**Kick-off: walking trainer with powered legs**

Rehabilitation laboratories want stroke patients to practise walking over the floor while a therapist attends. We will build a lower-limb exoskeleton carried by a wheeled frame. Each laboratory's engineers fit it to their own room and link it by radio to their own EEG decoder, which commands the steps. We expect 20 a year.

**Wearer**
- Up to 100 kg, 1.55 to 1.75 m tall, 360 to 410 mm across the hips, in ordinary shoes.
- Resetting between patients is done by hand.

**Walking**
- 0.3 m/s in steps of about 400 mm.
- Hips from 15° back to 70° forward, knees from straight to 100°.
- Hips and knees are driven. A dropped foot must be held up.
- The machine takes about 200 N off the wearer's feet. As the hips rise and fall 30 mm in a step, this may change by no more than 50 N either way.
- It must also lift the wearer clear of the floor, and hold them there if power fails.

**Loads**
- 500 N downward on either hand grip or either foot support.

**Room**
- Level indoor floors, 900 mm doorways and a 1.4 m deep passenger lift.
- No taller than 1.6 m, so that the therapist sees over it.
- No more than 90 kg, so that one person can push it.

**Power**
- 1.5 hours at an average of 150 W, with no mains lead.

**Safety**
- Wearer and therapist can each stop the legs. Emergency stops follow ISO 13850.

This is a premium product: safe, predictable behaviour comes before cost, but we don't pay for what the patient can't use.

We are a small equipment maker with a machine shop, a welding bay and electronics assembly. Local suppliers offer castings, forgings, mouldings, extrusions, sheet work, printed parts, springs, sewing and all common finishes.

## Design

## What the patient sets

Thigh length is about 0.245 of stature, and knee height 0.285 plus 25 mm of shoe. The brief's wearers then need 380 to 429 mm from hip to knee and 467 to 524 mm from knee to insole. With the ankle axis 102 mm above the floor, their hips stand 859 to 965 mm high.

The load cases:

- **Hanging:** 1,000 N of wearer and about 450 N of carriage and legs, 1,450 N in all.
- **Limp leg, straight and level:** 16 kg at 0.4 m gives 63 N·m. The machine's own leg adds about 35, so 98 N·m at the hip, or 92 at 70° forward.
- **Knee speed:** a stride lasts 2.7 s, and the knee bends from 5° to 62° and back in about 1.1 s. The peak is 28.5° × 2π / 1.1 = 163°/s.
- **Hands and feet:** 500 N on one grip or footplate.

## Holding a person from behind

| Choice | Alternative | Why it loses |
|---|---|---|
| Carriage behind the pelvis | Overhead sling | Its anchor would stand above a 1.75 m head; the limit is 1.6 m |
| Two rods 436 mm apart | One central column | Say 400 N sideways at the grips, 864 mm ahead, is 346 N·m: 0.8 kN a rod, but 3.5 kN on bearings 100 mm apart |
| Long springs over a screw lift | Rigid lift | Hips move about 45 mm/s, the lift 5 |
| | Counterweight | 670 N is 68 kg of extra mass |
| Strain wave drive on each joint | Linear actuator on a 60 mm lever | At 70° the lever shrinks to 44 mm, so 92 N·m needs 2.1 kN, and the actuator takes the length slide's place |

The base is an H, open in front, with castors 870 mm apart lengthwise. The hip axis lies 610 mm ahead of the rods and 40 mm behind the front castors' pivots. The rails are 72 mm wide at the castors and 48 between, which gives each foot 24 mm more room than a constant tube. Plugs close all four rail ends, since the sheet edges of an open one can cut a shin.

## A soft lift in little height

A change of 50 N over 15 mm allows 3.3 N/mm. The springs must carry 450 N of machine and about 220 N of relief, so they need at least 200 mm of compression. I use two, 492 mm free and 250 fitted, at 2.8 N/mm together: 242 × 2.8 = 678 N. A 15 mm move changes the relief by 42 N.

Springs on top of the actuator would waste height. A yoke straddles the rod instead, and seats them 65 mm below its eye. Sleeves keep them from buckling. After 40 mm of sinking, two 80 mm buffers catch the wearer.

The 6 kN screw actuator locks itself and has a hand-lowering ring. Its 300 mm stroke puts the hips between 760 and 1,060 mm. A hanging 100 kg wearer sinks about 51 mm into springs and buffers if these yield evenly, and 80 at most, so the tallest still clears the floor by about 40 mm, and by 15 at least.

## Torque at hip and knee

All four joints share one drive. A 1.4 N·m frameless motor through 80:1 gives 112 N·m before losses, about 78 after them. The reducer is rated at 63 N·m, with 137 peak. A level limp leg's 98 exceeds the motor's 78 and the reducer's 63; how long motor and reducer can bear it has to be worked out. At 50:1 the same motor gives about 49, and I estimate 61 for a high step. At 180°/s the rotor turns at 2,400 rpm.

The reducer's own bearing carries the link. A 0.8 N·m brake holds 64 N·m at the joint. A lug on a ring under the reducer's twelve flange screws ends the travel. One encoder reads the link through the hollow shaft, another the rotor.

## Fitting the next patient

A 44 × 14 mm bar slides in two grooved rails in each thigh and shank. A sprung pin catches every 5 mm and carries the leg; one screw then takes out the play. Both are reached through a slot in the front of the shell. The thigh cuff stands on the bar, so it keeps its distance from the knee. The hip slides are clamped from behind and set 320 to 460 mm between the shells.

The ankle is passive: springs of 11 N/mm in front and 2.5 behind, on 40 mm arms. The front one holds up the toes.

## Twenty a year: how pieces are made

| Pieces | Material | Process and what it asks |
|---|---|---|
| Base skins, walls, deck | Steel S355 | Laser-cut, rolled or folded, welded; 2 mm throughout |
| Portal | Steel S235 | 40 × 60 tube bent on a mandrel; slotted feet take up its width |
| Guide rods | Hardened shaft steel | Bought hollow, cut to length and chamfered |
| Carriage and link plates | 6061-T6 | Laser-cut, then drilled or milled |
| Yoke, float bracket, guides, shank bars | 6061-T6 | Milled from plate in two main set-ups |
| Hip arms, thigh bars, cuff carriers | 7075-T6 | Milled; bored reducer seats in arms and thigh bars |
| Hip slides, handlebars | 6061-T6 | Bent soft, then heat-treated |
| Motor housings, hubs | 6061-T6 | Turned |
| Leg shells | PA12 | Laser-sintered, painted; left and right need no tools |
| Pelvis lid | ABS | Cut flat, bent hot; lets the radio through |
| Pads; straps | Faced foam; fabric | Cut flat, wrapped and fastened |

Reducers, motors, brakes, actuator, ball bushes, castors, buckles and stop buttons are bought. The rear castors' brake pedals are cut 20 mm shorter and deburred. That leaves 25 of 45 mm of lever, so they take 1.8 times the push.

## Power, stops and moving cables

The 46.8 V, 6 Ah pack and the power board sit on the base. Motor current, up to 24 A, rises to the carriage through three AWG16 pairs in a hanging loop. Leg cables lie in grooves 8 mm deep in the hip arms and thigh bars, with slack where lengths change. The sole lead loops outside the knee.

Stop buttons on the portal, on the pelvis box and in the wearer's hand open two contactors in series. They stay open until someone presses reset. A braking resistor takes returned energy.

## Building and reaching it

Weld and coat the frame, then fit castors, actuator and electronics. Stand the rods in their holders, slide on the carriage and close the portal. Run the carriage to both ends before tightening the holders, so that it aligns the rods. Build the drives on their bars, lay the leg cables, add shells, feet and cuffs, and screw each leg to its slide. Belts and handlebars follow. Last, prove the stops and set the joint zeros. Each outer shell comes off, with the leg straight, once its slot liner and four screws are out and the sprung pin is pressed in; on the shank the sole lead is freed first.

## Against the brief

Five needs are missed so far: front castors further forward, front brakes, groin straps, a safety circuit for angles and handlebars, and stronger hip brakes. The model below has none of them; all must be in it before release.

| Target | Verdict |
|---|---|
| Statures, hip widths | Met: thigh 370–490, knee to insole 440–540, width 320–460 mm; set by hand with hex keys. The toe strap leaves a shoe 101 mm of width; ordinary shoes to be tried, and strap and footplate widened if they need more |
| Joint travel | Met at the stops: hip −17 to 103°, knee 0 to 120°. Software allows a knee of 100° only with the hip 12° or more forward |
| 0.3 m/s | Step met: the shortest legs, straight, span 757 × (sin 15° + sin 25°) = 516 mm. Speed not shown: the estimated 163°/s is only 9% below the drive's 180; gait to be tested, and motor or ratio changed if the knee needs more |
| Dropped foot | The front spring lifts it; to be tested |
| Relief | 678 − 450 = 228 N as fitted, trimmed by the lift. The springs change it by 42 N; friction in the guides to be tested |
| Lift and hold 100 kg | Lift met; safe hold missed without groin straps, front brakes and front castors further forward; belt comfort and hold to be tested |
| 500 N on a grip | Tube met: 113 MPa at the knuckle, bending and twist, of 240 for 6061-T6; the joints to be tested |
| 500 N on a footplate | Pin met: 500 × 80 / 170 mm³ = 235 MPa, or 409 at the plate's far edge, of 750 for 42CrMo4; the rest to be tested |
| 900 mm door | Met: 808 mm over the portal's feet, and 2 × (364 + 81) = 890 with the rear brake pedals turned sideways. Uncut pedals would make it about 930; whether a shoe works the shorter ones well is to be tested |
| 1.4 m lift, 1.6 m height | Met: about 1.21 m with the bars shut, and 1.435 m |
| 90 kg | Estimated at 70 to 80 kg; to be weighed |
| 1.5 h at 150 W | Met by a new pack: 225 of 281 Wh; below 80% of its capacity it must be replaced |
| ISO 13850 | Latching stops and separate reset; to be tested. The lift's rocker stays live after a stop; whether the stops must cut it too has to be settled |
| EEG radio link | Not shown: the lid lets radio through, but the boards are drawn without their parts; the radio has to be settled, and tested for a lost link |
| Cost | Not costed |

Weak spots I accept, save where a change is named:

- Hanging puts 1,000 × 610 / 231 / 2 = 1,320 N on each ball bush from the wearer alone. With the legs this is about the dynamic rating. Their life has to be worked out; if it is short, the carriage must be taller.
- A 100 kg wearer hanging clear brings forward tipping to an estimated 11°, and to 5° with hips and knees at 90°. Level floors only. The front castors must stand further forward; how far has to be worked out and proved on a slope, and the longer base must still fit the 1.4 m lift.
- The front castors have no brakes and the belts no groin straps, so the therapist holds the frame while the wearer hangs. Front brakes and groin straps must be added; the brakes have to be within reach when the castors trail under the rails, clear the feet and, turned sideways, pass the 900 mm door. Where the straps are anchored has to be worked out too.
- With the hip back, a foot can reach the base or rods before the knee's stop. Near full hip travel at the widest setting, the thigh shell almost meets the grip. Only software keeps these apart; it holds the hip to 80° while walking. A separate safety circuit must watch these angles and whether the handlebars are shut, and open the contactors before anyone is caught; how early has to be tested.
- A straight leg raised to 70° needs 92 N·m. The brakes hold 64 plus the reducer's friction, so it may sink. The hip brakes must hold at least 98 / 80 = 1.23 N·m, enough for a level leg. They may make the drives thicker; by how much has to be worked out.
- The hard stops have no buffers. The blow of a full-speed run has to be worked out, and buffers added if it exceeds the reducer's 137 N·m. After a full-speed run into one, the reducer must be inspected.

design.py (build123d, millimetres) builds the pieces and their assembly, and ends with product, the parts list, where each made piece names the folder of its shop programs. Its other words: bodies: what moves as one, the first standing still; joins: how the copies of a body hold; joints: a tree, each at 0 in the pose drawn; stops: copies that meet at the end of a range; couples: gears, screws, belts and cables; rolls: how it runs on the floor; springs: their two ends; order: each copy with the way it comes from, and how far; show: about six seconds of the product at work; along: threaded on before the wire is fixed; slings: cloth or cord fast to two bodies; carries: the load of its use; yearly: how many are made in a year; spec: the ratings, loads, sizes and flows of such a product; drives: what moves each axis; tools: tool points with their payload; harnesses: wires and cables with their ends, holds and runs, cut to length. Part 1 of 5:

FILE: design.py
"""Gait trainer: two powered legs on a lift, in a portal frame on castors. Left and right are the wearer's, who faces -y."""
import functools
import math

from build123d import *


# Base: a welded box of H shape
SKIN = 2
BASE_HALF, BASE_FRONT, BASE_REAR, BASE_LOW, BASE_TOP = 400, -700, 270, 100, 140
RAIL_END, RAIL_WAIST, TAPER_Y, TAPER_LONG = 72, 48, -545, 48
CROSS_FRONT, CROSS_REAR, CROSS_R, TAPER_R = -56, 128, 30, 20
WALL_HIGH = BASE_TOP - BASE_LOW - 2 * SKIN
DECK_HALF, DECK_TOP = 320, 172
BRACE, BRACE_WALL, BRACE_X, BRACE_Z = 18, 1.5, 306, 158
CASTOR_X, CASTOR_YS, CASTOR_HOLES = BASE_HALF - RAIL_END / 2, (BASE_FRONT + 50, BASE_REAR - 50), (45, 73)  # 92 x 64 castor plate
WHEEL_D, WHEEL_W, TRAIL, CASTOR_POSE = 75, 32, 30, (0, 0, 180, 180)
HANDLE_PITCH, HANDLE_Y, VENT_Y = 84, -41, -95
LUG_T, LUG_TAB = 6, 48

# Portal and guide rods
POST_W, POST_D, POST_WALL, POST_X, PORTAL_TOP, PORTAL_R = 40, 60, 1.5, 380, 1385, 60
FOOT_T, FOOT_PAD_T, FOOT_BOLTS, FOOT_WAY = 6, 8, (20, 86), (24, 52, 8)
POD, POD_WALL, POD_TAB, POD_SCREWS, POD_WAY = (116, 60, 50), 3, 5, 132, (36, -8)
PANEL_T, STOP_NUT_Z = 4, -2  # under a stop button, for a blow of 300 N
ROD_D, ROD_WALL, ROD_X, ROD_CHAMFER = 35, 3, 218, (0.4, 1.5)  # hollow shafting
PAD, HOLDER_FLANGE, HOLDER_HIGH, HOLDER_BOSS, HOLDER_SCREWS = (98, 56, 8), 7, 38, 56, (80, 36)
HOLDER_LAND, HOLDER_SLIT, HOLDER_HOLE, PINCH_X, PINCH_SEAT = 12, 2, 9, 23, 7
BLOCK, BLOCK_H, BLOCK_SCREWS, BLOCK_ZS = (90, 80, 68), 34, (70, 60), (764, 995)  # SC35UU

# Base box, contents
BOX_HALF, BOX_FRONT, BOX_REAR, BOX_HIGH, BOX_T, BOX_LIP = 164, -33, 107, 94, 1.5, 17
BOX_SCREWS = [(x, y) for x in (-145, -25, 25, 145) for y in (BOX_FRONT - 10, BOX_REAR + 10)]
PACK, PACK_X, PACK_Y, PACK_SCREWS, PACK_SOCKET = (80, 130, 70), -98, 37, 104, (31, 12)
POWER_BOARD, POWER_AT, POWER_HOLES = (124, 128), (96, 37), (114, 118)
STANDOFF = 10
SWITCH_AT, CHARGE_X, CHARGE_Z, TRUNK_AT, DECK_WAY = (95, 66), -135, 155, (12, 86), (19, 90)
RESISTOR_XY, RESISTOR_HOLES, RESISTOR_FOOT = (96, 10), [(-19.85, -10.7), (19.85, 10.7)], 2.5  # 50 W aluminium-housed resistor
CUTOUT_XY, CUTOUT_PITCH, CUTOUT_EAR, CUTOUT_TABS = (RESISTOR_XY[0], RESISTOR_XY[1] + 24.5), 24, 0.7, (12, 20)  # bimetal disc thermostat, against the resistor's foot

# Lift and float
LIFT_RANGE, FLOAT_RANGE = (-135, 165), (-40, 50)
ACTUATOR_Z, ACTUATOR_SHUT = DECK_TOP + 28, 470
YOKE_PIN_Z = ACTUATOR_Z + ACTUATOR_SHUT - LIFT_RANGE[0]
YOKE_W, YOKE_LOW, YOKE_T, YOKE_HALF, YOKE_LEG, YOKE_FOOT, YOKE_TONGUE = 24, 16, 20, 36, 10, 14, (28, 6)
FLOAT_X, FLOAT_Z, FLOAT_T, FLOAT_SCREW_X, FLOAT_PIN_D = 70, 990, 24, 18, 12
FLOAT_COIL, FLOAT_SPRING, FLOAT_FREE = (40, 4), 250, 492  # the pair gives 670 N at 2.8 N/mm: 450 N for carriage and legs, and 220 N of relief
SPRING_GUIDE, SEAT_D, SEAT_T = 30, 42, 3
BUFFER, TOP_BUFFER = (28, 80), (28, 15)  # the long pair catches a wearer who sinks, within the 40 mm that the springs have left
SEAT_Z = FLOAT_Z - FLOAT_SPRING - SEAT_T

# Carriage and handlebars
PLATE_T, PLATE_HALF, PLATE_LOW, PLATE_TOP, EAR_X, EAR_LOW, EAR_TOP = 8, 268, 712, 1051, 368, 814, 1083
PLATE_Y = -BLOCK_H - PLATE_T
TUBE_D, TUBE_WALL, TUBE_R = 28, 4, 62
SOCKET_D, SOCKET, STAY_SOCKET, BAR_SOCKET = 28.25, 14, 26, 50  # 500 N on one grip gives 55 MPa at the welded ends and 113 at the pinned ones
STAY_X, STAY_ZS, STAY_Y = 331, (1030, 854), -455
FLANGE_D, FLANGE_T, FLANGE_BOSS, FLANGE_HIGH, FLANGE_PCD, FLANGE_SLOT = 72, 8, 42, 24, 58, (3, 8)
PIVOT_Y, GRIP_Z, HINGE_W, HINGE_BACK, HINGE_GAP, HINGE_LUGS, HINGE_HUMP = -510, 992, 50, 75, 36, (14, 20), 55
KNUCKLE_R, KNUCKLE_NOSE, INDEX_R, BAR_SWING = 26, 36, 19, 90
ELBOW_Y, ELBOW, ELBOW_ROLL, GRIP_LONG, SLEEVE_D, SLEEVE_Y, GRIP_RING = -735, 60, 33, 318, 38, -680, (36, 9)
BAR_START = PIVOT_Y - KNUCKLE_NOSE + BAR_SOCKET

# Pelvis
HIP_Y, HIP_Z, BAR_X = -610, 895, 197
BAR_W, BAR_T, DISC_R = 44, 14, 58
ARM_RISE, ARM_H, ARM_BACK, ARM_SCREWS = 126, 60, 100, [(x, y) for x in (-55, -80) for y in (-18, 18)]
ARM_DOWELS = [(-67.5, -18), (-67.5, 18)]  # they carry the hip's reversing torque
BEAM_Z, SLIDE_Y, SLIDE_R, SLIDE_END, SLIDE_TIP = HIP_Z + ARM_RISE, -475, 35, 16, -565
WIDTH_RANGE, CLAMP_XS, NUT_BAR = (-5, 65), (102, 135), (20, 8)  # 320 to 460 between the shells
BEAM_HALF, BEAM_H, BEAM_WEB, BEAM_DEEP = 148, 90, 12, 26.5
BEAM_Y = SLIDE_Y + BAR_T / 2 + BEAM_WEB
BEAM_SCREWS = [(x, z) for x in (-55, 0, 55) for z in (-37.5, 37.5)]
BACK_W, BACK_T, BACK_LOW, BACK_TOP = 150, 6, 968, 1180
BACK_Y = BEAM_Y - BEAM_DEEP - BACK_T
PELVIS_HALF, PELVIS_T, PELVIS_TOP, PELVIS_LOW, NOSE_T, SHELF_Z, LID_T = 80, 3, 1066, 742, 10, 992, 2
PELVIS_BOLTS = [(x, z) for x in (-56, 56) for z in (762, 1030)]
PELVIS_DOWELS, DOWEL_SLOT = [(-62, 900), (62, 900)], 2  # the second dowel of each pair stands in a slot
HOOD_END, HOOD_SCREW_YS, LID_SCREW_YS, LID_SCREW_Z, LEG_WAY, STOP_Y = -356, (-425, -375), (-325, -85), PELVIS_TOP - 14, (-345, 1016), -400
KEY_X, KEY_HOLE = 50, 20.2  # lift rocker and reset button
FOOT_ROOM = (-125, 900, 120)
HAND_STOP, HOLSTER_AT, HOLSTER_H, HOLSTER_T, HOLSTER_OUT, HOLSTER_MOUTH = (32, 95), (-135, 1022), 28, 3, 24, 29  # the wearer's stop button, parked
HOLSTER_SCREWS, CORD_SCREW, CORD_COIL = [(HOLSTER_AT[0] + y, HOLSTER_AT[1]) for y in (-27, 27)], (-290, 1006), (17, 5.5, 11)  # coil: radius, pitch, turns
CONTROL_BOARD, CONTROL_Y, CONTROL_HOLES = (100, 90), -215, (90, 80)
TRUNK_PEGS, LEG_PORTS, BUS_PORTS = [(-12.6, 38), (12.6, 38)], [(28, -40), (-28, -40)], [(0, 33), (-9.5, -20.8)]
PORT_PEGS, FUSE_PEG = 4.7, (-26.6, 9.8)

# Legs. In a link's own frame X points forward (on the right leg), Y up the link, and Z outward from the bar's inner face.
THIGH_LONG, THIGH_RANGE, SHANK_LONG, SHANK_RANGE = 440, (370, 490), 350, (350, 450)
HIP_RANGE, KNEE_RANGE, ANKLE_RANGE = (-17, 103), (0, 120), (-25, 15)
HIP_POSE, KNEE_POSE, ANKLE_POSE = (1, 13), (40, 15), 12
LINK_IN, LINK_T, LINK_W, LINK_HUB, LINK_RELIEF = -29, 8, 64, 42, 37
LINK_OUT = LINK_IN + LINK_T
GUIDE_T, GUIDE_OUT, GUIDE_X, GROOVE = 10, 32, 23, 4.15
THIGH_GUIDE, SHANK_GUIDE = (74, 268), (64, 238)
BRIDGE, BRIDGE_T, RIDER, RIDER_CLAMP, RIDER_PIN, RIDER_SCREW, BAR_TOP = 12, 4, 50, 25, 42.5, (10.5, 33.5), 65
INDEX_Z, INDEX_PITCH, INDEX_D, INDEX_DEEP, INDEX_PUSH, INDEX_TIP, RIDER_PLAY = 22, 5, 8, 4, 4.5, 50.5, 0.1
INDEX_BORE, INDEX_COIL, INDEX_SPRING, INDEX_FREE = 24, (7, 0.7), 16, 22
WAY_W, WAY_DEEP, WAY_START, WAY_R = 7, 8, 60, 25  # cable groove in the bars
SHANK_SLOT, SHANK_SLOT_W = (120, 225), 16  # lightens the shank bar inside its shell

# Joint drive. Faces of the size 25 strain wave unit: pilot 90 H7, twelve M4 on 102 and on 57, six M3 on 35.5.
RATIO, GEAR_OD, GEAR_FLANGE, GEAR_PILOT, GEAR_PCD, GEAR_DEPTH = 80, 115, 9, 90, 102, 27.5
OUTPUT_PCD, INPUT_D, INPUT_PCD, INPUT_Z = 57, 42, 35.5, 33.5
STATOR_D, STATOR_Z, STACK, END_TURNS, ROTOR_BORE, LEAD_Z, LEAD_NOTCH = 85, 35, 13, 5.5, 51, 51.5, (10, 7.5)
BRAKE_D, BRAKE_Z, BRAKE_TOP, BRAKE_PCD, BRAKE_NECK, BRAKE_FLATS, BRAKE_LEAD_Z = 48, 40, 54.5, 40, 22, 19.5, 53
HOUSING_D, HOUSING_TOP, CAP_TOP, CAP_SCREW_R = 97, 56, 58, 45.5
HUB_TOP, HUB_SEAT, NECK_TOP, MAGNET_TOP, RING_TOP, RING_MAGNET = 39, 36, 45, 57.5, 59.2, (13, 19, 2.5)
DRIVER_BOARD, DRIVER_Y, DRIVER_Z, PCB, PCB_CORNER, PCB_SCREW = (76, 84), -4, 61, 1.6, 4, 3.2
TIE_XS, TIE_Y, TIE_PITCH = (BUS_PORTS[1][0], -23.7), -42, 7  # cable ties on the board, for the knee link and the sole lead
STOP_HALF, STOP_IN, STOP_RING, STOP_SEAT, SWING = 54, 45.1, 5, 10, 60

# Shells
SHELL_R, SHELL_IN, SHELL_OUT, SHELL_WALL, SHELL_BEVEL, SEAM_Z = 66, -32, 78, 2.5, 11, -22
SHELL_WAIST, SHELL_END, THIGH_SHELL, SHANK_SHELL = (52, 95), 48, 290, 245
SLOT_Z, HIP_SLOT, KNEE_SLOT = (-3, 18), (-44, 127), (-144, 92)  # degrees from the top toward the front
WINDOW_W, THIGH_WINDOW, SHANK_WINDOW, TICK_PITCH, BEZEL_X, BARB = 14, (75, 256), (94, 231), 10, 41, 0.6
KNEE_ROOM = (32, 17)  # off the thigh shell's rear corner, for the bent knee
HEAD_CAP_D, HEAD_CAP_T = 78, 1.5
LID_SCREWS = [(0, -66), (26, -205), (-26, -205)]

# Belts and cuffs
PAD_T, WEBBING, PAD_LAP, PAD_BEND, FLAP_R, BINDING_W = 8, 1.5, 13, 19, 26, 8
THIGH_BACKING_T, CALF_BACKING_T, BACKING_H, CUFF_SCREWS = 6, 3, 70, (12, 50)  # the hip's peak torque gives 160 MPa in the thigh's backing
CUFF_CLAMP, CUFF_CLAMP_SCREWS, SHIN_CLAMP = (26, 30, 3), (12, 12), (36, 28, 1.5)
BELT_W, BELT_DEEP, BELT_R, BELT_H, BELT_ZS, BELT_STRAP = 288, 215, 92, 76, (1040, 1118), 50
BELT_CLAMP, BELT_SCREWS = (100, 50, 3), (80, 28)
LEG_STRAP, BUCKLE_FLAT = 25, 49
THIGH_CUFF_AT, THIGH_CUFF_H, THIGH_CUFF_R, THIGH_SEAT, THIGH_BUCKLE = 197, 100, 52, (-16, 13), 55  # above the knee, at every thigh length
CARRIER_AT, CARRIER_POST, CARRIER_SCREWS, CARRIER_SEAT, CARRIER_W, CARRIER_T, CARRIER_WAY, SPACER_W = 255, (26, 44), (16, 30), 5.5, 36, 7, (90, 260), 44
CALF_CUFF_AT, CALF_CUFF_H, CALF_CUFF_R, CALF_SEAT, CALF_FRONT, CALF_ARM_T = 120, 124, 27, (-27, 33), 38, 6
BAND_H, BAND_T = 76, 3
SHIN_X, SHIN_T, LATCH_Y, LATCH_Z, LATCH_FACE, LATCH_T = CALF_SEAT[1] + CALF_CUFF_R, 6, -38, -11, -52, 18
TONGUE_W, TONGUE_DEEP = 32, 22
SHIN_H, SHIN_END, SHIN_CLAMP_Z = 42, -112, -87
SHIN_RIVETS = [(y, SHIN_CLAMP_Z + z) for y in (-8, 8) for z in (14, -14)]

# Feet
EYE_R = 13  # the bar's eye clears the toe spring with the foot right down
BRACKET_T, BRACKET_R, PEG_R, PEG_D, SPRING_YOKE_T = 12, 37, 26, 8, 10
ANKLE_D, ANKLE_BUSH = 12, 14  # 500 N on a lifted footplate gives 235 MPa in the pin
SPRING_X, SPRING_YS, SPRING_Z, YOKE_SCREW = 40, (48, -50), 9.5, (12, 56)
POST_PIN, POST_THREAD = 8, 6  # the springs hang on ISO 7379 shoulder screws
TOE_COIL, TOE_FREE, ANKLE_COIL, ANKLE_FREE = (16, 2.8), 104.5, (16, 2), 76.5  # 11 N/mm in front and 2.5 behind give 0.3 N m a degree
TOE_SPRING, ANKLE_SPRING = [SPRING_YS[0] - SPRING_YS[1] + POST_PIN + wire for _, wire in (TOE_COIL, ANKLE_COIL)]
TREAD_Y, TREAD_T, SOLE_T, INSOLE_T, FILM_T = -93, 5, 4, 3, 0.5  # the hinge lies at a shod ankle: 90 above the insole, 70 before the heel cup's wall
HEEL, TOE, TREAD_W, TREAD_Z, TOE_STRAP_X, TREAD_SCREWS = -74, 161, 118, -80, 102, (-30, 0, 30)
TREAD_TAB, BRACKET_FOOT, BRACKET_WINDOW = (HEEL, 48), 42, (36, 28, -55)
HEEL_HIGH, HEEL_LONG, HEEL_SCREWS = 48, 75, [(-8, s * 51) for s in (-1, 1)]
SOLE_SOCKET, CELL_XS = (-66, 72), (-30, 120)

PITCH = {3: 0.5, 4: 0.7, 5: 0.8, 6: 1, 8: 1.25, 10: 1.5}
CLEAR = {3: 3.4, 4: 4.5, 5: 5.5, 6: 6.6, 8: 9, 10: 11}
CLINCH_HOLE, STANDOFF_HOLE = 5.4, 4.2
TIGHT, SLIP = {6: 5.98, 8: 7.98}, {6: 6.03, 8: 8.03}  # reamed holes for m6 dowels
UP, DOWN = (Align.CENTER, Align.CENTER, Align.MIN), (Align.CENTER, Align.CENTER, Align.MAX)
SIDES = (1, -1)


def polar(r, angle):
    return r * math.cos(math.radians(angle)), r * math.sin(math.radians(angle))


def circle_of(d, count, start=0.0):
    return [polar(d / 2, start + 360 * k / count) for k in range(count)]


def grid(size, at=(0, 0)):
    return [(at[0] + i * size[0] / 2, at[1] + j * size[1] / 2) for i in (-1, 1) for j in (-1, 1)]


def toward(at, way, x=None):
    """The place at a point whose +Z points that way."""
    return Plane(at, x_dir=x, z_dir=way).location


def level(spots, z):
    return [(x, y, z) for x, y in spots]


def holes(mouths, out, d, depth):
    """Holes in the part being built, from their mouths on a face that looks along out."""
    with Locations(*[toward(p, out) for p in mouths]):
        Cylinder(d / 2, depth, align=DOWN, mode=Mode.SUBTRACT)


def blind_threads(mouths, out, d, depth):
    """Tapped holes, drilled three pitches deeper than their thread."""
    holes(mouths, out, d, depth)
    holes(mouths, out, d - PITCH[d], depth + 3 * PITCH[d])


def countersunk(mouths, out, d, depth):
    """Clearance holes for ISO 10642 heads."""
    holes(mouths, out, CLEAR[d], depth)
    with Locations(*[toward(p, out) for p in mouths]):
        Cone(d / 2, 1.12 * d, 0.62 * d, align=DOWN, mode=Mode.SUBTRACT)


def rounded(corners, plane=Plane.XY):
    """A sketch through corners (x, y) or (x, y, radius)."""
    with BuildSketch(plane) as outline:
        with BuildLine():
            Polyline(*[c[:2] for c in corners], close=True)
        make_face()
        for x, y, r in [c for c in corners if len(c) == 3]:
            fillet(outline.vertices().sort_by_distance((x, y, 0))[0], r)
    return outline.sketch


def both_sides(corners):
    return [*corners, *[(-c[0], *c[1:]) for c in reversed(corners)]]


def walk(start, heading, steps):
    """Places along a path of straights (length) and turns (degrees to the left, radius): its start, and each step's middle and end."""
    places = [Pos(*start) * Rot(0, 0, heading)]
    for step in steps:
        if isinstance(step, tuple):
            r = math.copysign(step[1], step[0])
            half = Pos(0, r) * Rot(0, 0, step[0] / 2) * Pos(0, -r)
        else:
            half = Pos(step / 2, 0)
        places += [places[-1] * half, places[-1] * half * half]
    return places


def band(start, heading, ahead, behind, thick):
    """The section of a strip that runs both ways from start, and lies to the left of its path."""
    back = [(-s[0], s[1]) if isinstance(s, tuple) else s for s in behind]
    places = [p * Rot(0, 0, 180) for p in walk(start, heading + 180, back)[:0:-1]] + walk(start, heading, ahead)
    faces = [[(p * Pos(0, y)).position for p in places] for y in (0, thick)]
    with BuildSketch() as section:
        with BuildLine():
            for points in faces:
                for k, step in enumerate([*behind[::-1], *ahead]):
                    if isinstance(step, tuple):
                        ThreePointArc(*points[2 * k:2 * k + 3])
                    else:
                        Line(points[2 * k], points[2 * k + 2])
            Line(faces[0][0], faces[1][0])
            Line(faces[0][-1], faces[1][-1])
        make_face()
    return section.sketch


def sector(r, start, end, plane=Plane.XY):
    """A fan about the origin that reaches past r, between two angles from +Y toward +X."""
    return rounded([(0, 0), *[polar(1.5 * r, 90 - start - (end - start) * k / 4) for k in range(5)]], plane)


X, Y, Z = Vector(1, 0, 0), Vector(0, 1, 0), Vector(0, 0, 1)


# ---------------------------------------------------------------- frame

END_X, WAIST_X = BASE_HALF - RAIL_END, BASE_HALF - RAIL_WAIST
CROSS_Y, CROSS_DEEP = (CROSS_FRONT + CROSS_REAR) / 2, CROSS_REAR - CROSS_FRONT
TAPER = math.degrees(math.atan2(WAIST_X - END_X, TAPER_LONG))
CASTORS = [(s * CASTOR_X, y) for y in CASTOR_YS for s in SIDES]
CASTOR_BOLTS = [p for at in CASTORS for p in grid(CASTOR_HOLES, at)]
FOOT_X = POST_X - 2
PORTAL_BOLTS = [p for s in SIDES for p in grid(FOOT_BOLTS, (s * FOOT_X, 0))]
HANDLE_SCREWS = [(s * ROD_X + k * HANDLE_PITCH / 2, HANDLE_Y) for s in SIDES for k in SIDES]
STRAP_SCREWS = [(PACK_X + s * PACK_SCREWS / 2, PACK_Y) for s in SIDES]
RESISTOR_SCREWS = [(RESISTOR_XY[0] + x, RESISTOR_XY[1] - y) for x, y in RESISTOR_HOLES]
CUTOUT_SCREWS = [(CUTOUT_XY[0] + s * CUTOUT_PITCH / 2, CUTOUT_XY[1]) for s in SIDES]
DECK_NUTS = BOX_SCREWS + HANDLE_SCREWS + STRAP_SCREWS
PORTAL_HIGH = PORTAL_TOP - POST_W / 2 - BASE_TOP - FOOT_T
ROD_LOW, ROD_TOP = DECK_TOP + PAD[2], PORTAL_TOP - POST_W - PAD[2]
ROD_LONG = ROD_TOP - ROD_LOW - 3  # end play for the welded portal
PINCH = (PINCH_X, PINCH_SEAT, HOLDER_HIGH - HOLDER_LAND / 2)


def base_outline():
    return rounded(both_sides([(WAIST_X, CROSS_FRONT, CROSS_R), (WAIST_X, TAPER_Y + TAPER_LONG, TAPER_R), (END_X, TAPER_Y, TAPER_R), (END_X, BASE_FRONT),
                               (BASE_HALF, BASE_FRONT), (BASE_HALF, BASE_REAR), (END_X, BASE_REAR), (END_X, CROSS_REAR, CROSS_R)]))


def make_base_bottom():
    with BuildPart() as plate:
        extrude(base_outline(), SKIN, dir=Z)
        holes(level(CASTOR_BOLTS, SKIN), Z, CLEAR[8], SKIN)
        with BuildSketch():  # hand holes under the deck
            with Locations(*[(s * 172, CROSS_Y) for s in SIDES]):
                RectangleRounded(296, 140, 30)
        extrude(amount=SKIN, mode=Mode.SUBTRACT)
    return plate.part


def make_base_top():
    with BuildPart() as plate:
        extrude(base_outline(), SKIN, dir=Z)
        holes(level(PORTAL_BOLTS, SKIN), Z, CLEAR[8], SKIN)
        holes([(s * FOOT_X, VENT_Y, SKIN) for s in SIDES], Z, 6, SKIN)
        with BuildSketch():  # open under the posts and the deck
            with Locations(*[(s * FOOT_X, 0) for s in SIDES]):
                RectangleRounded(*FOOT_WAY)
            with Locations((0, CROSS_Y)):
                RectangleRounded(2 * DECK_HALF - 20, CROSS_DEEP - 20, 10)
        extrude(amount=SKIN, mode=Mode.SUBTRACT)
    return plate.part


def make_outer_wall():
    with BuildPart() as wall:
        Box(SKIN, BASE_REAR - BASE_FRONT, WALL_HIGH, align=UP)
    return wall.part


def make_front_wall():
    ease = TAPER_R * math.tan(math.radians(TAPER / 2))
    steps = [WAIST_X - CROSS_R, (-90, CROSS_R), CROSS_FRONT - CROSS_R - TAPER_Y - TAPER_LONG - ease, (-TAPER, TAPER_R),
             math.hypot(WAIST_X - END_X, TAPER_LONG) - 2 * ease, (TAPER, TAPER_R), TAPER_Y - BASE_FRONT - ease]
    with BuildPart() as wall:
        extrude(band((0, 0), 0, steps, [], SKIN), WALL_HIGH / 2, both=True)
    return wall.part


def make_rear_wall():
    with BuildPart() as wall:
        extrude(band((0, 0), 180, [END_X - CROSS_R, (-90, CROSS_R), BASE_REAR - CROSS_REAR - CROSS_R], [], SKIN), WALL_HIGH / 2, both=True)
    return wall.part


def make_foot_pad():
    """Tapped doubler inside the base"""
    with BuildPart() as pad:
        Box(40, 110, FOOT_PAD_T, align=DOWN)
        holes(level(grid(FOOT_BOLTS), 0), Z, 8, FOOT_PAD_T)
        with BuildSketch():
            RectangleRounded(*FOOT_WAY)
        extrude(amount=-FOOT_PAD_T, mode=Mode.SUBTRACT)
    return pad.part


def make_deck():
    bend, high = 2 * SKIN, DECK_TOP - BASE_TOP
    with BuildPart() as deck:
        for plane, across, along in ((Plane.XZ, DECK_HALF, CROSS_DEEP / 2), (Plane.YZ, CROSS_DEEP / 2, DECK_HALF)):
            flange = [across - bend, (90, bend), high - bend]
            extrude(Pos(0, CROSS_Y) * (plane * band((0, 0), 180, flange, flange, SKIN)), along - bend - 1, both=True)
        holes(level(DECK_NUTS, 0), Z, CLINCH_HOLE, SKIN)
        holes(level(grid(POWER_HOLES, POWER_AT) + RESISTOR_SCREWS + CUTOUT_SCREWS, 0), Z, STANDOFF_HOLE, SKIN)
        holes([(*DECK_WAY, 0)], Z, 20, SKIN)
        Box(LUG_T + 0.4, LUG_TAB + 0.4, SKIN, align=DOWN, mode=Mode.SUBTRACT)
        holes([(CHARGE_X, CROSS_FRONT, CHARGE_Z - DECK_TOP)], -Y, 16.2, SKIN)  # M16 panel thread of an M12 socket
        holes([(s * ROD_X, CROSS_FRONT, CHARGE_Z - DECK_TOP) for s in SIDES], -Y, 4, SKIN)
    return deck.part


def make_actuator_lug():
    """A rib under the deck, which stands on the base over both its walls; its tab comes up to the actuator's rear eye"""
    pin, low, front, rear, tab = ACTUATOR_Z - DECK_TOP, BASE_TOP - DECK_TOP, CROSS_FRONT + SKIN, CROSS_REAR - SKIN, LUG_TAB / 2
    with BuildPart() as lug:
        extrude(rounded([(front, low), (rear, low), (rear, -SKIN, 4), *both_sides([(tab, -SKIN), (tab, 4), (14, pin + 11, 6)]), (front, -SKIN, 4)], Plane.YZ), LUG_T / 2, both=True)
        holes([(LUG_T / 2, 0, pin)], X, 10, LUG_T)
    return lug.part


def brace_frame(side):
    """A brace's place, its length, and the faces of the deck and of the rail's taper in its own frame."""
    a, b = Vector(side * BRACE_X, CROSS_FRONT, BRACE_Z), Vector(side * (END_X + WAIST_X) / 2, TAPER_Y + TAPER_LONG / 2, (BASE_LOW + BASE_TOP) / 2)
    plane = Plane(a, x_dir=Z.cross(b - a), z_dir=b - a)
    into = (Y, Vector(side * TAPER_LONG, END_X - WAIST_X, 0).normalized())
    return plane.location, (b - a).length, [plane.to_local_coords(a + n) for n in into]


def make_left_brace():
    _, long, into = brace_frame(1)
    with BuildPart() as brace:
        with BuildSketch(Plane.XY.offset(-BRACE)):
            RectangleRounded(BRACE, BRACE, 2.5)
            RectangleRounded(BRACE - 2 * BRACE_WALL, BRACE - 2 * BRACE_WALL, 1, mode=Mode.SUBTRACT)
        extrude(amount=long + 3 * BRACE)
        for z, n in zip((0, long), into):
            split(bisect_by=Plane((0, 0, z), z_dir=n), keep=Keep.BOTTOM)
    return brace.part


def make_right_brace():
    return mirror(make_left_brace(), Plane.YZ)


def make_rail_plug():
    with BuildPart() as plug:
        Box(RAIL_END, BASE_TOP - BASE_LOW, 4, align=UP)
        chamfer(plug.edges().group_by(Axis.Z)[-1], 1)
        with BuildSketch():
            RectangleRounded(RAIL_END - 2 * SKIN - 0.2, WALL_HIGH - 0.2, 2)
            RectangleRounded(RAIL_END - 2 * SKIN - 5, WALL_HIGH - 5, 1, mode=Mode.SUBTRACT)
        extrude(amount=-6.5)
    return plug.part


def make_portal():
    with BuildPart() as portal:
        with BuildLine(Plane.XZ):
            FilletPolyline((-POST_X, 0), (-POST_X, PORTAL_HIGH), (POST_X, PORTAL_HIGH), (POST_X, 0), radius=PORTAL_R)
        with BuildSketch():
            with Locations((-POST_X, 0)):
                RectangleRounded(POST_W, POST_D, 2 * POST_WALL)
                RectangleRounded(POST_W - 2 * POST_WALL, POST_D - 2 * POST_WALL, POST_WALL, mode=Mode.SUBTRACT)
        sweep()
        top = PORTAL_HIGH + POST_W / 2
        holes([(s * POD_SCREWS / 2, 0, top) for s in SIDES], Z, 2.8, POST_WALL)
        holes([(*POD_WAY, top)], Z, 16, POST_WALL)
    return portal.part


def make_portal_foot():
    with BuildPart() as foot:
        with BuildSketch():
            RectangleRounded(52, 110, 5)
            RectangleRounded(*FOOT_WAY, mode=Mode.SUBTRACT)
            with Locations(*grid(FOOT_BOLTS)):  # slots take up the bent portal's width
                SlotCenterToCenter(3, CLEAR[8], mode=Mode.SUBTRACT)
        extrude(amount=FOOT_T)
    return foot.part


def make_holder_pad():
    with BuildPart() as pad:
        with BuildSketch():
            RectangleRounded(PAD[0], PAD[1] - 6, 6)
            RectangleRounded(HOLDER_SCREWS[0], 20, 5, mode=Mode.SUBTRACT)
        extrude(amount=PAD[2])
        holes(level(grid(HOLDER_SCREWS), PAD[2]), Z, 6, PAD[2])
        holes([(0, 0, PAD[2])], Z, ROD_D - 2 * ROD_WALL, PAD[2])
    return pad.part


def make_rod_holder():
    """A slit clamp. Its short land lets the rod lean, and its wide holes let the carriage align it before the screws are tightened."""
    neck = HOLDER_HIGH - HOLDER_LAND
    with BuildPart() as holder:
        with BuildSketch():
            RectangleRounded(PAD[0], PAD[1] + 2, 8)
        extrude(amount=HOLDER_FLANGE)
        Cylinder(HOLDER_BOSS / 2, HOLDER_HIGH, align=UP)
        holes([(0, 0, HOLDER_HIGH)], Z, ROD_D + 0.05, HOLDER_HIGH)
        chamfer(holder.edges().group_by(Axis.Z)[-1].sort_by(SortBy.RADIUS)[0], 0.5)
        holes([(0, 0, 0)], -Z, ROD_D + 5, neck - HOLDER_SLIT)
        holes(level(grid(HOLDER_SCREWS), HOLDER_FLANGE), Z, HOLDER_HOLE, HOLDER_FLANGE)
        with Locations((HOLDER_BOSS / 2, 0, neck)):
            Box(HOLDER_BOSS, HOLDER_BOSS + 2, HOLDER_SLIT, align=DOWN, mode=Mode.SUBTRACT)
            Box(HOLDER_BOSS, HOLDER_SLIT, HOLDER_LAND, align=UP, mode=Mode.SUBTRACT)
        holes([PINCH], Y, 5, HOLDER_BOSS / 2)
        holes([PINCH], Y, CLEAR[5], PINCH_SEAT)
        holes([PINCH], -Y, 9, HOLDER_BOSS / 2)
    return holder.part


def make_guide_rod():
    """Its chamfer leads the ball bushes on"""
    r, bore = ROD_D / 2, ROD_D / 2 - ROD_WALL
    with BuildPart() as rod:
        revolve(rounded([(bore, 0), (r, 0), (r, ROD_LONG - ROD_CHAMFER[1]), (r - ROD_CHAMFER[0], ROD_LONG), (bore, ROD_LONG)], Plane.XZ), Axis.Z)
    return rod.part


def make_top_pod():
    """Its back carries the therapist's stop button"""
    w, d, h = POD
    with BuildPart() as pod:
        extrude(rounded(both_sides([(w / 2, 0), (w / 2, h, 32)]), Plane.XZ), d / 2, both=True)
        fillet([e for e in pod.edges() if abs(abs(e.center().Y) - d / 2) < 0.01 and e.center().Z > 1], 3)
        extrude(rounded(both_sides([(w / 2 - POD_WALL, 0), (w / 2 - POD_WALL, h - POD_WALL, 32 - POD_WALL)]), Plane.XZ), d / 2 - PANEL_T, both=True, mode=Mode.SUBTRACT)
        with BuildSketch():
            SlotCenterToCenter(POD_SCREWS, 14)
            Rectangle(w - 2, 20, mode=Mode.SUBTRACT)
        extrude(amount=POD_TAB)
        holes([(s * POD_SCREWS / 2, 0, POD_TAB) for s in SIDES], Z, CLEAR[4], POD_TAB)
        holes([(0, d / 2, h / 2)], Y, 22.3, PANEL_T)  # 22 mm control station hole
    return pod.part


@functools.cache
def base_cover():
    """It parts in the middle, so that each half comes off beside the actuator"""
    bend, mid, half = 2 * BOX_T, (BOX_FRONT + BOX_REAR) / 2, (BOX_REAR - BOX_FRONT) / 2
    side = [half - bend, (90, bend), BOX_HIGH - 2 * bend, (-90, BOX_T), BOX_LIP - BOX_T]
    end = [BOX_HALF - bend, (90, bend), BOX_HIGH - bend - 0.5]
    with BuildPart() as cover:
        extrude(Plane.YZ * band((mid, BOX_HIGH), 180, side, side, BOX_T), BOX_HALF - bend - 1, both=True)
        extrude(Plane.XZ.offset(-mid) * band((0, BOX_HIGH), 180, end, end, BOX_T), half - bend - 1, both=True)
        with BuildSketch(Plane.XY.offset(BOX_HIGH)):  # the actuator's tube and motor stand through
            with Locations((0, 23)):
                SlotCenterToCenter(46, 47, rotation=90)
            with Locations((TRUNK_AT[0] / 2, TRUNK_AT[1])):  # the trunk slips out of its slit grommet here
                Rectangle(TRUNK_AT[0], 11)
        extrude(amount=-BOX_T, mode=Mode.SUBTRACT)
        holes([(*TRUNK_AT, BOX_HIGH)], Z, 16, BOX_T)
        holes(level(BOX_SCREWS, BOX_T), Z, CLEAR[4], BOX_T)
        holes([(SWITCH_AT[0], BOX_REAR, SWITCH_AT[1])], Y, KEY_HOLE, BOX_T)
    return cover.part


def make_battery_cover():
    return split(base_cover(), Plane.YZ.offset(-0.3), Keep.BOTTOM)


def make_board_cover():
    return split(base_cover(), Plane.YZ.offset(0.3), Keep.TOP)


def make_battery_strap():
    bend = 2 * BOX_T
    leg, tab = [PACK[0] / 2 - BOX_T + 0.4, (90, bend), PACK[2] - bend - BOX_T, (-90, BOX_T), 16], [PACK[1] / 2 - BOX_T + 0.4, (90, bend), 12]
    with BuildPart() as strap:
        for plane, half in ((Plane.XZ, leg), (Plane.YZ, tab)):
            extrude(plane * band((0, PACK[2] + BOX_T), 180, half, half, BOX_T), 20, both=True)
        holes([(s * PACK_SCREWS / 2, 0, BOX_T) for s in SIDES], Z, CLEAR[4], BOX_T)
    return strap.part


def port_pegs(ports):
    return [(x + s * PORT_PEGS / 2, y) for x, y in ports for s in SIDES]


def circuit_board(size, spots, pegs=(), middle=0):
    with BuildPart() as board:
        with BuildSketch():
            with Locations((0, middle)):
                RectangleRounded(*size, PCB_CORNER)
        extrude(amount=PCB)
        holes(level(spots, PCB), Z, PCB_SCREW, PCB)
        for peg in level(pegs, PCB):  # for the locating pegs of Micro-Fit and Mini-Fit sockets
            holes([peg], Z, 3, PCB)
    return board.part


def make_power_board():
    with BuildPart() as board:
        add(circuit_board(POWER_BOARD, grid(POWER_HOLES)))
        holes([(*FUSE_PEG, PCB)], Z, 2.4, PCB)
    return board.part


def make_control_board():
    return circuit_board(CONTROL_BOARD, grid(CONTROL_HOLES), TRUNK_PEGS + port_pegs(LEG_PORTS))


# ---------------------------------------------------------------- lift and carriage

BLOCKS = [(s * ROD_X, z) for s in SIDES for z in BLOCK_ZS]
FLANGES = [(s * STAY_X, z) for s in SIDES for z in STAY_ZS]
BLOCK_BOLTS = [p for at in BLOCKS for p in grid(BLOCK_SCREWS, at)]
FLANGE_BOLTS = [(x + u, z + v) for x, z in FLANGES for u, v in circle_of(FLANGE_PCD, 4, 45)]
FLOAT_BOLTS = [(s * FLOAT_SCREW_X, FLOAT_Z + FLOAT_T / 2) for s in SIDES]
GUIDE_LONG, PIN_NECK = SEAT_T + FLOAT_SPRING + FLOAT_RANGE[0] - BUFFER[1] - 1, SEAT_T + FLOAT_SPRING + FLOAT_T + FLOAT_RANGE[1] + TOP_BUFFER[1]
FLOAT_PIN = [(0, -YOKE_FOOT - 12), (3, -YOKE_FOOT - 12), (4, -YOKE_FOOT - 11), (4, 0), (FLOAT_PIN_D / 2, 0), (FLOAT_PIN_D / 2, PIN_NECK - 0.5), (FLOAT_PIN_D / 2 - 0.5, PIN_NECK),
             (4, PIN_NECK), (4, PIN_NECK + 13), (3, PIN_NECK + 14), (0, PIN_NECK + 14)]
TRUNK_CLIP = (13, -8, FLOAT_Z + FLOAT_T)


def make_lift_yoke():
    """It straddles the actuator, so that long springs stand on its feet; fingers reach the lowering ring between its legs"""
    seat, leg, end, top = SEAT_Z - YOKE_PIN_Z, YOKE_HALF + YOKE_LEG, FLOAT_X + SPRING_GUIDE / 2, YOKE_LOW + YOKE_T
    with BuildPart() as yoke:
        extrude(rounded(both_sides([(YOKE_HALF, YOKE_LOW, 8), (YOKE_HALF, seat - YOKE_FOOT, 6), (end, seat - YOKE_FOOT, 2), (end, seat), (leg, seat, 4.5), (leg, top, 14)])), YOKE_W / 2, both=True)
        extrude(rounded(both_sides([(YOKE_TONGUE[0] / 2, -10, 3), (YOKE_TONGUE[0] / 2, YOKE_LOW, 6.5), (YOKE_HALF, YOKE_LOW), (YOKE_HALF, YOKE_LOW + 1)])), YOKE_TONGUE[1] / 2, both=True)
        holes([(0, 0, YOKE_TONGUE[1] / 2)], Z, 10, YOKE_TONGUE[1])
        holes([(s * FLOAT_X, seat, 0) for s in SIDES], Y, 8.1, YOKE_FOOT)
    return yoke.part


def make_spring_guide():
    """Seats a float spring, keeps it from buckling, and carries the long buffer"""
    r, bore = SPRING_GUIDE / 2, FLOAT_PIN_D / 2 + 0.2
    with BuildPart() as sleeve:
        revolve(rounded([(bore, 0), (SEAT_D / 2 - 2, 0), (SEAT_D / 2, 1), (SEAT_D / 2, SEAT_T), (r, SEAT_T), (r, GUIDE_LONG, 1), (bore, GUIDE_LONG), (bore, GUIDE_LONG - 6),
                         (r - 3, GUIDE_LONG - 12), (r - 3, 12), (bore, 6)], Plane.XZ), Axis.Z)
    return sleeve.part


def make_float_pin():
    with BuildPart() as pin:
        revolve(rounded(FLOAT_PIN, Plane.XZ), Axis.Z)
    return pin.part


def make_float_bracket():
    r = SEAT_D / 2
    with BuildPart() as bracket:
        extrude(rounded(both_sides([(FLOAT_X - 2 * r, -BLOCK_H), (FLOAT_X + r, 3 - r, 18), (FLOAT_X + r, r, 20), (FLOAT_X - 12, r, 20), (FLOAT_X - 32, -2, 12)])), FLOAT_T, dir=Z)
        holes([(s * FLOAT_X, 0, FLOAT_T) for s in SIDES], Z, 14, FLOAT_T)
        blind_threads([(s * FLOAT_SCREW_X, -BLOCK_H, FLOAT_T / 2) for s in SIDES], -Y, 8, 20)
        blind_threads([(*TRUNK_CLIP[:2], FLOAT_T)], Z, 4, 7)
    return bracket.part


def coil(outer, wire, long):
    with BuildPart() as spring:
        Cylinder(outer / 2, long, align=UP)
        Hole(outer / 2 - wire)
    return spring.part


def make_float_spring():
    return coil(*FLOAT_COIL, FLOAT_SPRING)


def make_carriage_plate():
    """Lies flat; its Y is the height above the floor."""
    with BuildPart() as plate:
        extrude(rounded(both_sides([(PLATE_HALF, PLATE_LOW, 12), (PLATE_HALF, EAR_LOW, 8), (EAR_X, EAR_LOW, 18), (EAR_X, EAR_TOP, 18),
                                    (PLATE_HALF, EAR_TOP, 12), (PLATE_HALF, PLATE_TOP, 8)])), PLATE_T, dir=Z)
        holes(level(BLOCK_BOLTS + FLOAT_BOLTS, PLATE_T), Z, CLEAR[8], PLATE_T)
        holes(level(FLANGE_BOLTS, PLATE_T), Z, 5, PLATE_T)
        holes(level(PELVIS_BOLTS, PLATE_T), Z, CLEAR[10], PLATE_T)
        holes(level(PELVIS_DOWELS, PLATE_T), Z, TIGHT[8], PLATE_T)
        with BuildSketch():  # cable way and window behind the pelvis box
            with Locations((0, TRUNK_CLIP[2] + 10)):
                RectangleRounded(44, 24, 8)
            with Locations((0, 865)):
                RectangleRounded(90, 160, 15)
        extrude(amount=PLATE_T, mode=Mode.SUBTRACT)
    return plate.part


STAY_FLANGE = [(SOCKET_D / 2, 0), (FLANGE_D / 2, 0), (FLANGE_D / 2, FLANGE_T - 1), (FLANGE_D / 2 - 1, FLANGE_T), (FLANGE_BOSS / 2, FLANGE_T), (FLANGE_BOSS / 2, FLANGE_HIGH - 1),
               (FLANGE_BOSS / 2 - 1, FLANGE_HIGH), (SOCKET_D / 2 + 0.5, FLANGE_HIGH), (SOCKET_D / 2, FLANGE_HIGH - 0.5)]
STAY_START = PLATE_Y - 2
UPPER_STAY = STAY_START - (PIVOT_Y + HINGE_BACK - SOCKET)
HINGE_LOW, HINGE_TOP = -HINGE_GAP / 2 - HINGE_LUGS[0], HINGE_GAP / 2 + HINGE_LUGS[1]
LOWER_STAY = (STAY_START - STAY_Y - TUBE_R, 90, GRIP_Z + HINGE_LOW + STAY_SOCKET - STAY_ZS[1] - TUBE_R)
STAY_SCREWS = [(s * HINGE_W / 2, STAY_Y - PIVOT_Y, HINGE_LOW + STAY_SOCKET / 2) for s in SIDES]
ELBOW_EASE = TUBE_R * math.tan(math.radians(ELBOW / 2))
HANDLEBAR = (BAR_START - ELBOW_Y - ELBOW_EASE, ELBOW, GRIP_LONG - ELBOW_EASE)


def make_stay_flange():
    with BuildPart() as flange:
        revolve(rounded(STAY_FLANGE, Plane.XZ), Axis.Z)
        holes(level(circle_of(FLANGE_PCD, 4, 45), FLANGE_T), Z, CLEAR[5], FLANGE_T)
        with Locations((0, FLANGE_BOSS / 2, FLANGE_HIGH)):
            Box(FLANGE_SLOT[0], FLANGE_BOSS / 2, FLANGE_SLOT[1], align=DOWN, mode=Mode.SUBTRACT)
    return flange.part


def bent_tube(outer, inner, first, angle, second, start=0.0):
    """A tube along +X with one bend toward +Y."""
    p = [place.position for place in walk((start, 0), 0, [first - start, (angle, TUBE_R), second])]
    with BuildPart() as tube:
        with BuildLine():
            Line(p[0], p[2])
            ThreePointArc(*p[2:5])
            Line(p[4], p[6])
        with BuildSketch(Plane.YZ.offset(start)):
            Circle(outer / 2)
            Circle(inner / 2, mode=Mode.SUBTRACT)
        sweep()
    return tube.part


def make_upper_stay():
    with BuildPart() as stay:
        Cylinder(TUBE_D / 2, UPPER_STAY, align=UP)
        Hole(TUBE_D / 2 - TUBE_WALL)
    return stay.part


def make_lower_stay():
    with BuildPart() as stay:
        add(bent_tube(TUBE_D, TUBE_D - 2 * TUBE_WALL, *LOWER_STAY))
        holes([(LOWER_STAY[0] + TUBE_R, TUBE_R + LOWER_STAY[2] - STAY_SOCKET / 2, TUBE_D)], Z, 6.2, 2 * TUBE_D)
    return stay.part


def handlebar_tube(side):
    """The pivot screw passes through its end, so that it can neither turn in the knuckle nor leave it"""
    up = Vector(0, *polar(1, side * (ELBOW_ROLL - 90)))
    with BuildPart() as bar:
        add(bent_tube(TUBE_D, TUBE_D - 2 * TUBE_WALL, *HANDLEBAR))
        holes([X * (BAR_SOCKET - KNUCKLE_NOSE) + up * TUBE_D], up, 10.2, 2 * TUBE_D)
    return bar.part


def make_left_handlebar():
    return handlebar_tube(1)


def make_right_handlebar():
    return handlebar_tube(-1)


def make_grip_sleeve():
    return bent_tube(SLEEVE_D, TUBE_D + 0.1, HANDLEBAR[0], ELBOW, HANDLEBAR[2] - GRIP_RING[1], BAR_START - SLEEVE_Y)


END_RING = [(SOCKET_D / 2, -GRIP_RING[1]), (GRIP_RING[0] / 2, -GRIP_RING[1]), (GRIP_RING[0] / 2, -1.5), (GRIP_RING[0] / 2 - 1.5, 0), (SOCKET_D / 2, 0)]


def make_grip_ring():
    with BuildPart() as ring:
        revolve(rounded(END_RING, Plane.XZ), Axis.Z)
    return ring.part


def make_hinge_block():
    with BuildPart() as block:
        with BuildSketch(Plane.XY.offset(HINGE_LOW)):
            Circle(HINGE_W / 2)
            Rectangle(HINGE_W, HINGE_BACK, align=(Align.CENTER, Align.MIN))
        extrude(amount=HINGE_TOP - HINGE_LOW)
        with Locations((0, HINGE_BACK - 9, HINGE_TOP)):
            Box(HINGE_W, 18, HINGE_HUMP - HINGE_TOP, align=UP)
        Box(HINGE_W, 2 * KNUCKLE_R + 0.2, HINGE_GAP, mode=Mode.SUBTRACT)
        holes([(0, 0, HINGE_LOW)], -Z, 10, HINGE_LUGS[0])
        holes([(0, 0, HINGE_TOP)], Z, 8, HINGE_LUGS[1])
        holes([(0, INDEX_R, HINGE_TOP)], Z, 12, HINGE_LUGS[1])  # M12 x 1.5 for the index plunger
        holes([(0, STAY_Y - PIVOT_Y, HINGE_LOW)], -Z, SOCKET_D, STAY_SOCKET)
        for s, mouth in zip(SIDES, STAY_SCREWS):
            holes([mouth], X * s, 6, HINGE_W / 2)
        holes([(0, HINGE_BACK, STAY_ZS[0] - GRIP_Z)], Y, SOCKET_D, SOCKET)
    return block.part


def make_knuckle():
    """Its two flats meet the back of the hinge block's fork, shut and open."""
    r, half = KNUCKLE_R, HINGE_GAP / 2 - 0.2
    with BuildPart() as knuckle:
        extrude(rounded([(-19, -KNUCKLE_NOSE, 2), (19, -KNUCKLE_NOSE, 2), (r, -20, 2), (r, r, r), (-19, r, 2)]), half, both=True)
        holes([(0, 0, half)], Z, 10.03, 2 * half)
        holes([(0, INDEX_R, half), (INDEX_R, 0, half)], Z, 6.1, 2 * half)
        holes([(0, -KNUCKLE_NOSE, 0)], -Y, SOCKET_D, BAR_SOCKET)
    return knuckle.part


# ---------------------------------------------------------------- pelvis

PELVIS_REAR, PELVIS_FRONT = PLATE_Y - PLATE_T, BEAM_Y + NOSE_T
SLIDE_X = BAR_X - BAR_T / 2

def dowel_seats(spots, d):
    """A round hole for the first dowel, and for the second a slot that points at it."""
    (x, y), (u, v) = spots
    with BuildSketch() as seats:
        with Locations((x, y)):
            Circle(SLIP[d] / 2)
        with Locations((u, v)):
            SlotCenterToCenter(DOWEL_SLOT, SLIP[d], rotation=math.degrees(math.atan2(v - y, u - x)))
    return seats.sketch


def make_pelvis_flange():
    with BuildPart() as flange:
        extrude(rounded(both_sides([(PELVIS_HALF + 6, PELVIS_LOW - 6, 6), (PELVIS_HALF + 6, PELVIS_TOP + 4, 6)])), PLATE_T, dir=Z)
        extrude(rounded(both_sides([(42, 785, 15), (42, 1045, 15)])), PLATE_T, dir=Z, mode=Mode.SUBTRACT)
        holes(level(PELVIS_BOLTS, PLATE_T), Z, CLEAR[10], PLATE_T)
        extrude(dowel_seats(PELVIS_DOWELS, 8), PLATE_T, mode=Mode.SUBTRACT)
    return flange.part


def make_pelvis_side():
    """Lies flat; its X and Y are the product's y and z. Its lower edge is hollowed for the swinging foot"""
    with BuildPart() as side:
        extrude(rounded([(PELVIS_FRONT, BEAM_Z - BEAM_H / 2), FOOT_ROOM, (PELVIS_REAR - 25, PELVIS_LOW, 20), (PELVIS_REAR, PELVIS_LOW), (PELVIS_REAR, PELVIS_TOP),
                         (PELVIS_FRONT, PELVIS_TOP)]), PELVIS_T / 2, both=True)
        holes(level([*HOLSTER_SCREWS, CORD_SCREW], PELVIS_T / 2), Z, CLINCH_HOLE, PELVIS_T)
        holes([(y, LID_SCREW_Z, PELVIS_T / 2) for y in HOOD_SCREW_YS + LID_SCREW_YS], Z, CLINCH_HOLE, PELVIS_T)
        holes([(*LEG_WAY, PELVIS_T / 2)], Z, 20, PELVIS_T)
    return side.part


def make_pelvis_shelf():
    with BuildPart() as shelf:
        extrude(rounded(both_sides([(PELVIS_HALF - PELVIS_T, PELVIS_FRONT), (PELVIS_HALF - PELVIS_T, PELVIS_REAR)])), SKIN, dir=Z)
        holes(level(grid(CONTROL_HOLES, (0, CONTROL_Y)), SKIN), Z, STANDOFF_HOLE, SKIN)
    return shelf.part


def make_pelvis_nose():
    with BuildPart() as nose:
        with BuildSketch():
            RectangleRounded(2 * PELVIS_HALF + 12, BEAM_H + 10, 6)
            RectangleRounded(110, 36, 12, mode=Mode.SUBTRACT)
        extrude(amount=NOSE_T)
        holes(level(BEAM_SCREWS, NOSE_T), Z, 6, NOSE_T)
    return nose.part


def pelvis_cover(thick, front, rear, screws):
    half = [PELVIS_HALF - thick, (90, 2 * thick), 24]
    with BuildPart() as cover:
        extrude(Plane.XZ.offset(-(front + rear) / 2) * band((0, 2 * thick), 180, half, half, thick), (rear - front) / 2, both=True)
        for s in SIDES:
            holes([(s * (PELVIS_HALF + thick), y, LID_SCREW_Z - PELVIS_TOP) for y in screws], X * s, CLEAR[4], thick)
    return cover.part


def make_pelvis_lid():
    """Plastic, so that the radio reaches the EEG amplifier"""
    return pelvis_cover(LID_T, HOOD_END + 1, PELVIS_REAR - 4, LID_SCREW_YS)


def make_pelvis_hood():
    """Carries the second stop button, the reset button and the lift's rocker"""
    with BuildPart() as hood:
        add(pelvis_cover(PANEL_T, PELVIS_FRONT + 4, HOOD_END, HOOD_SCREW_YS))
        holes([(0, STOP_Y, 2 * PANEL_T)], Z, 22.3, PANEL_T)  # 22 mm control station hole
        holes([(s * KEY_X, STOP_Y, 2 * PANEL_T) for s in SIDES], Z, KEY_HOLE, PANEL_T)
    return hood.part


def make_holster():
    """The hand stop snaps into its jaws, whose rounded tips lead it in"""
    r, ear = HAND_STOP[0] / 2, HOLSTER_SCREWS[1][0] - HOLSTER_AT[0]
    with BuildPart() as holster:
        with BuildSketch() as outline:
            Circle(r + HOLSTER_T)
            with Locations((0, -HOLSTER_OUT)):
                Rectangle(2 * ear + 14, HOLSTER_T, align=(Align.CENTER, Align.MIN))
                Rectangle(14, HOLSTER_OUT, align=(Align.CENTER, Align.MIN))
            Circle(r, mode=Mode.SUBTRACT)
            add(rounded(both_sides([(HOLSTER_MOUTH / 2 - 4, 0), (HOLSTER_MOUTH / 2 + 8, 20)])), mode=Mode.SUBTRACT)
            fillet([v for v in outline.vertices() if v.Y > 1], 0.8)
        extrude(amount=HOLSTER_H / 2, both=True)
        holes([(s * ear, -HOLSTER_OUT, 0) for s in SIDES], -Y, CLEAR[4], HOLSTER_T)
    return holster.part


def make_pelvis_beam():
    with BuildPart() as beam:
        with BuildSketch():
            RectangleRounded(2 * BEAM_HALF, BEAM_H, 5)
            RectangleRounded(100, 40, 12, mode=Mode.SUBTRACT)
        extrude(amount=BEAM_DEEP)
        with Locations((0, 0, BEAM_WEB)):
            Box(2 * BEAM_HALF, ARM_H + 0.6, BEAM_DEEP, align=UP, mode=Mode.SUBTRACT)
        holes(level(BEAM_SCREWS, BEAM_DEEP), Z, CLEAR[6], BEAM_DEEP)
        holes([(s * x, 0, BEAM_WEB) for s in SIDES for x in CLAMP_XS], Z, 8.5, BEAM_WEB)
    return beam.part


def make_nut_bar():
    """Two screws, reached from behind the wearer, draw it against a hip slide"""
    pitch = CLAMP_XS[1] - CLAMP_XS[0]
    with BuildPart() as bar:
        with BuildSketch():
            SlotCenterToCenter(pitch, NUT_BAR[0])
        extrude(amount=NUT_BAR[1])
        holes([(s * pitch / 2, 0, NUT_BAR[1]) for s in SIDES], Z, 8, NUT_BAR[1])
    return bar.part


def make_back_plate():
    with BuildPart() as plate:
        extrude(rounded(both_sides([(BACK_W / 2, BACK_LOW - BEAM_Z, 10), (BACK_W / 2, 55, 30), (BACK_W / 2 - 22, BACK_TOP - BEAM_Z, 25)])), BACK_T, dir=Z)
        countersunk(level(BEAM_SCREWS, BACK_T), Z, 6, BACK_T)
        holes([(x, y, BACK_T) for z in BELT_ZS for x, y in grid(BELT_SCREWS, (0, z - BEAM_Z))], Z, 5, BACK_T)
    return plate.part


def make_hip_slide():
    """Flat bar with one bend; the origin is the corner of its centre line."""
    slot = CLAMP_XS[0] - WIDTH_RANGE[1] + 0.25 - SLIDE_X, CLAMP_XS[1] - WIDTH_RANGE[0] - 0.25 - SLIDE_X
    with BuildPart() as slide:
        extrude(band((SLIDE_END - SLIDE_X, -BAR_T / 2), 0, [SLIDE_X - SLIDE_END - SLIDE_R, (-90, SLIDE_R - BAR_T / 2), SLIDE_Y - SLIDE_TIP - SLIDE_R], [], BAR_T), ARM_H / 2, both=True)
        with BuildSketch(Plane.XZ):
            with Locations((sum(slot) / 2, 0)):
                SlotCenterToCenter(slot[1] - slot[0], 8.5)
        extrude(amount=BAR_T, both=True, mode=Mode.SUBTRACT)
        holes([(BAR_T / 2, HIP_Y - x - SLIDE_Y, z) for x, z in ARM_SCREWS], X, 6, BAR_T)
        holes([(BAR_T / 2, HIP_Y - x - SLIDE_Y, z) for x, z in ARM_DOWELS], X, TIGHT[6], BAR_T)
    return slide.part
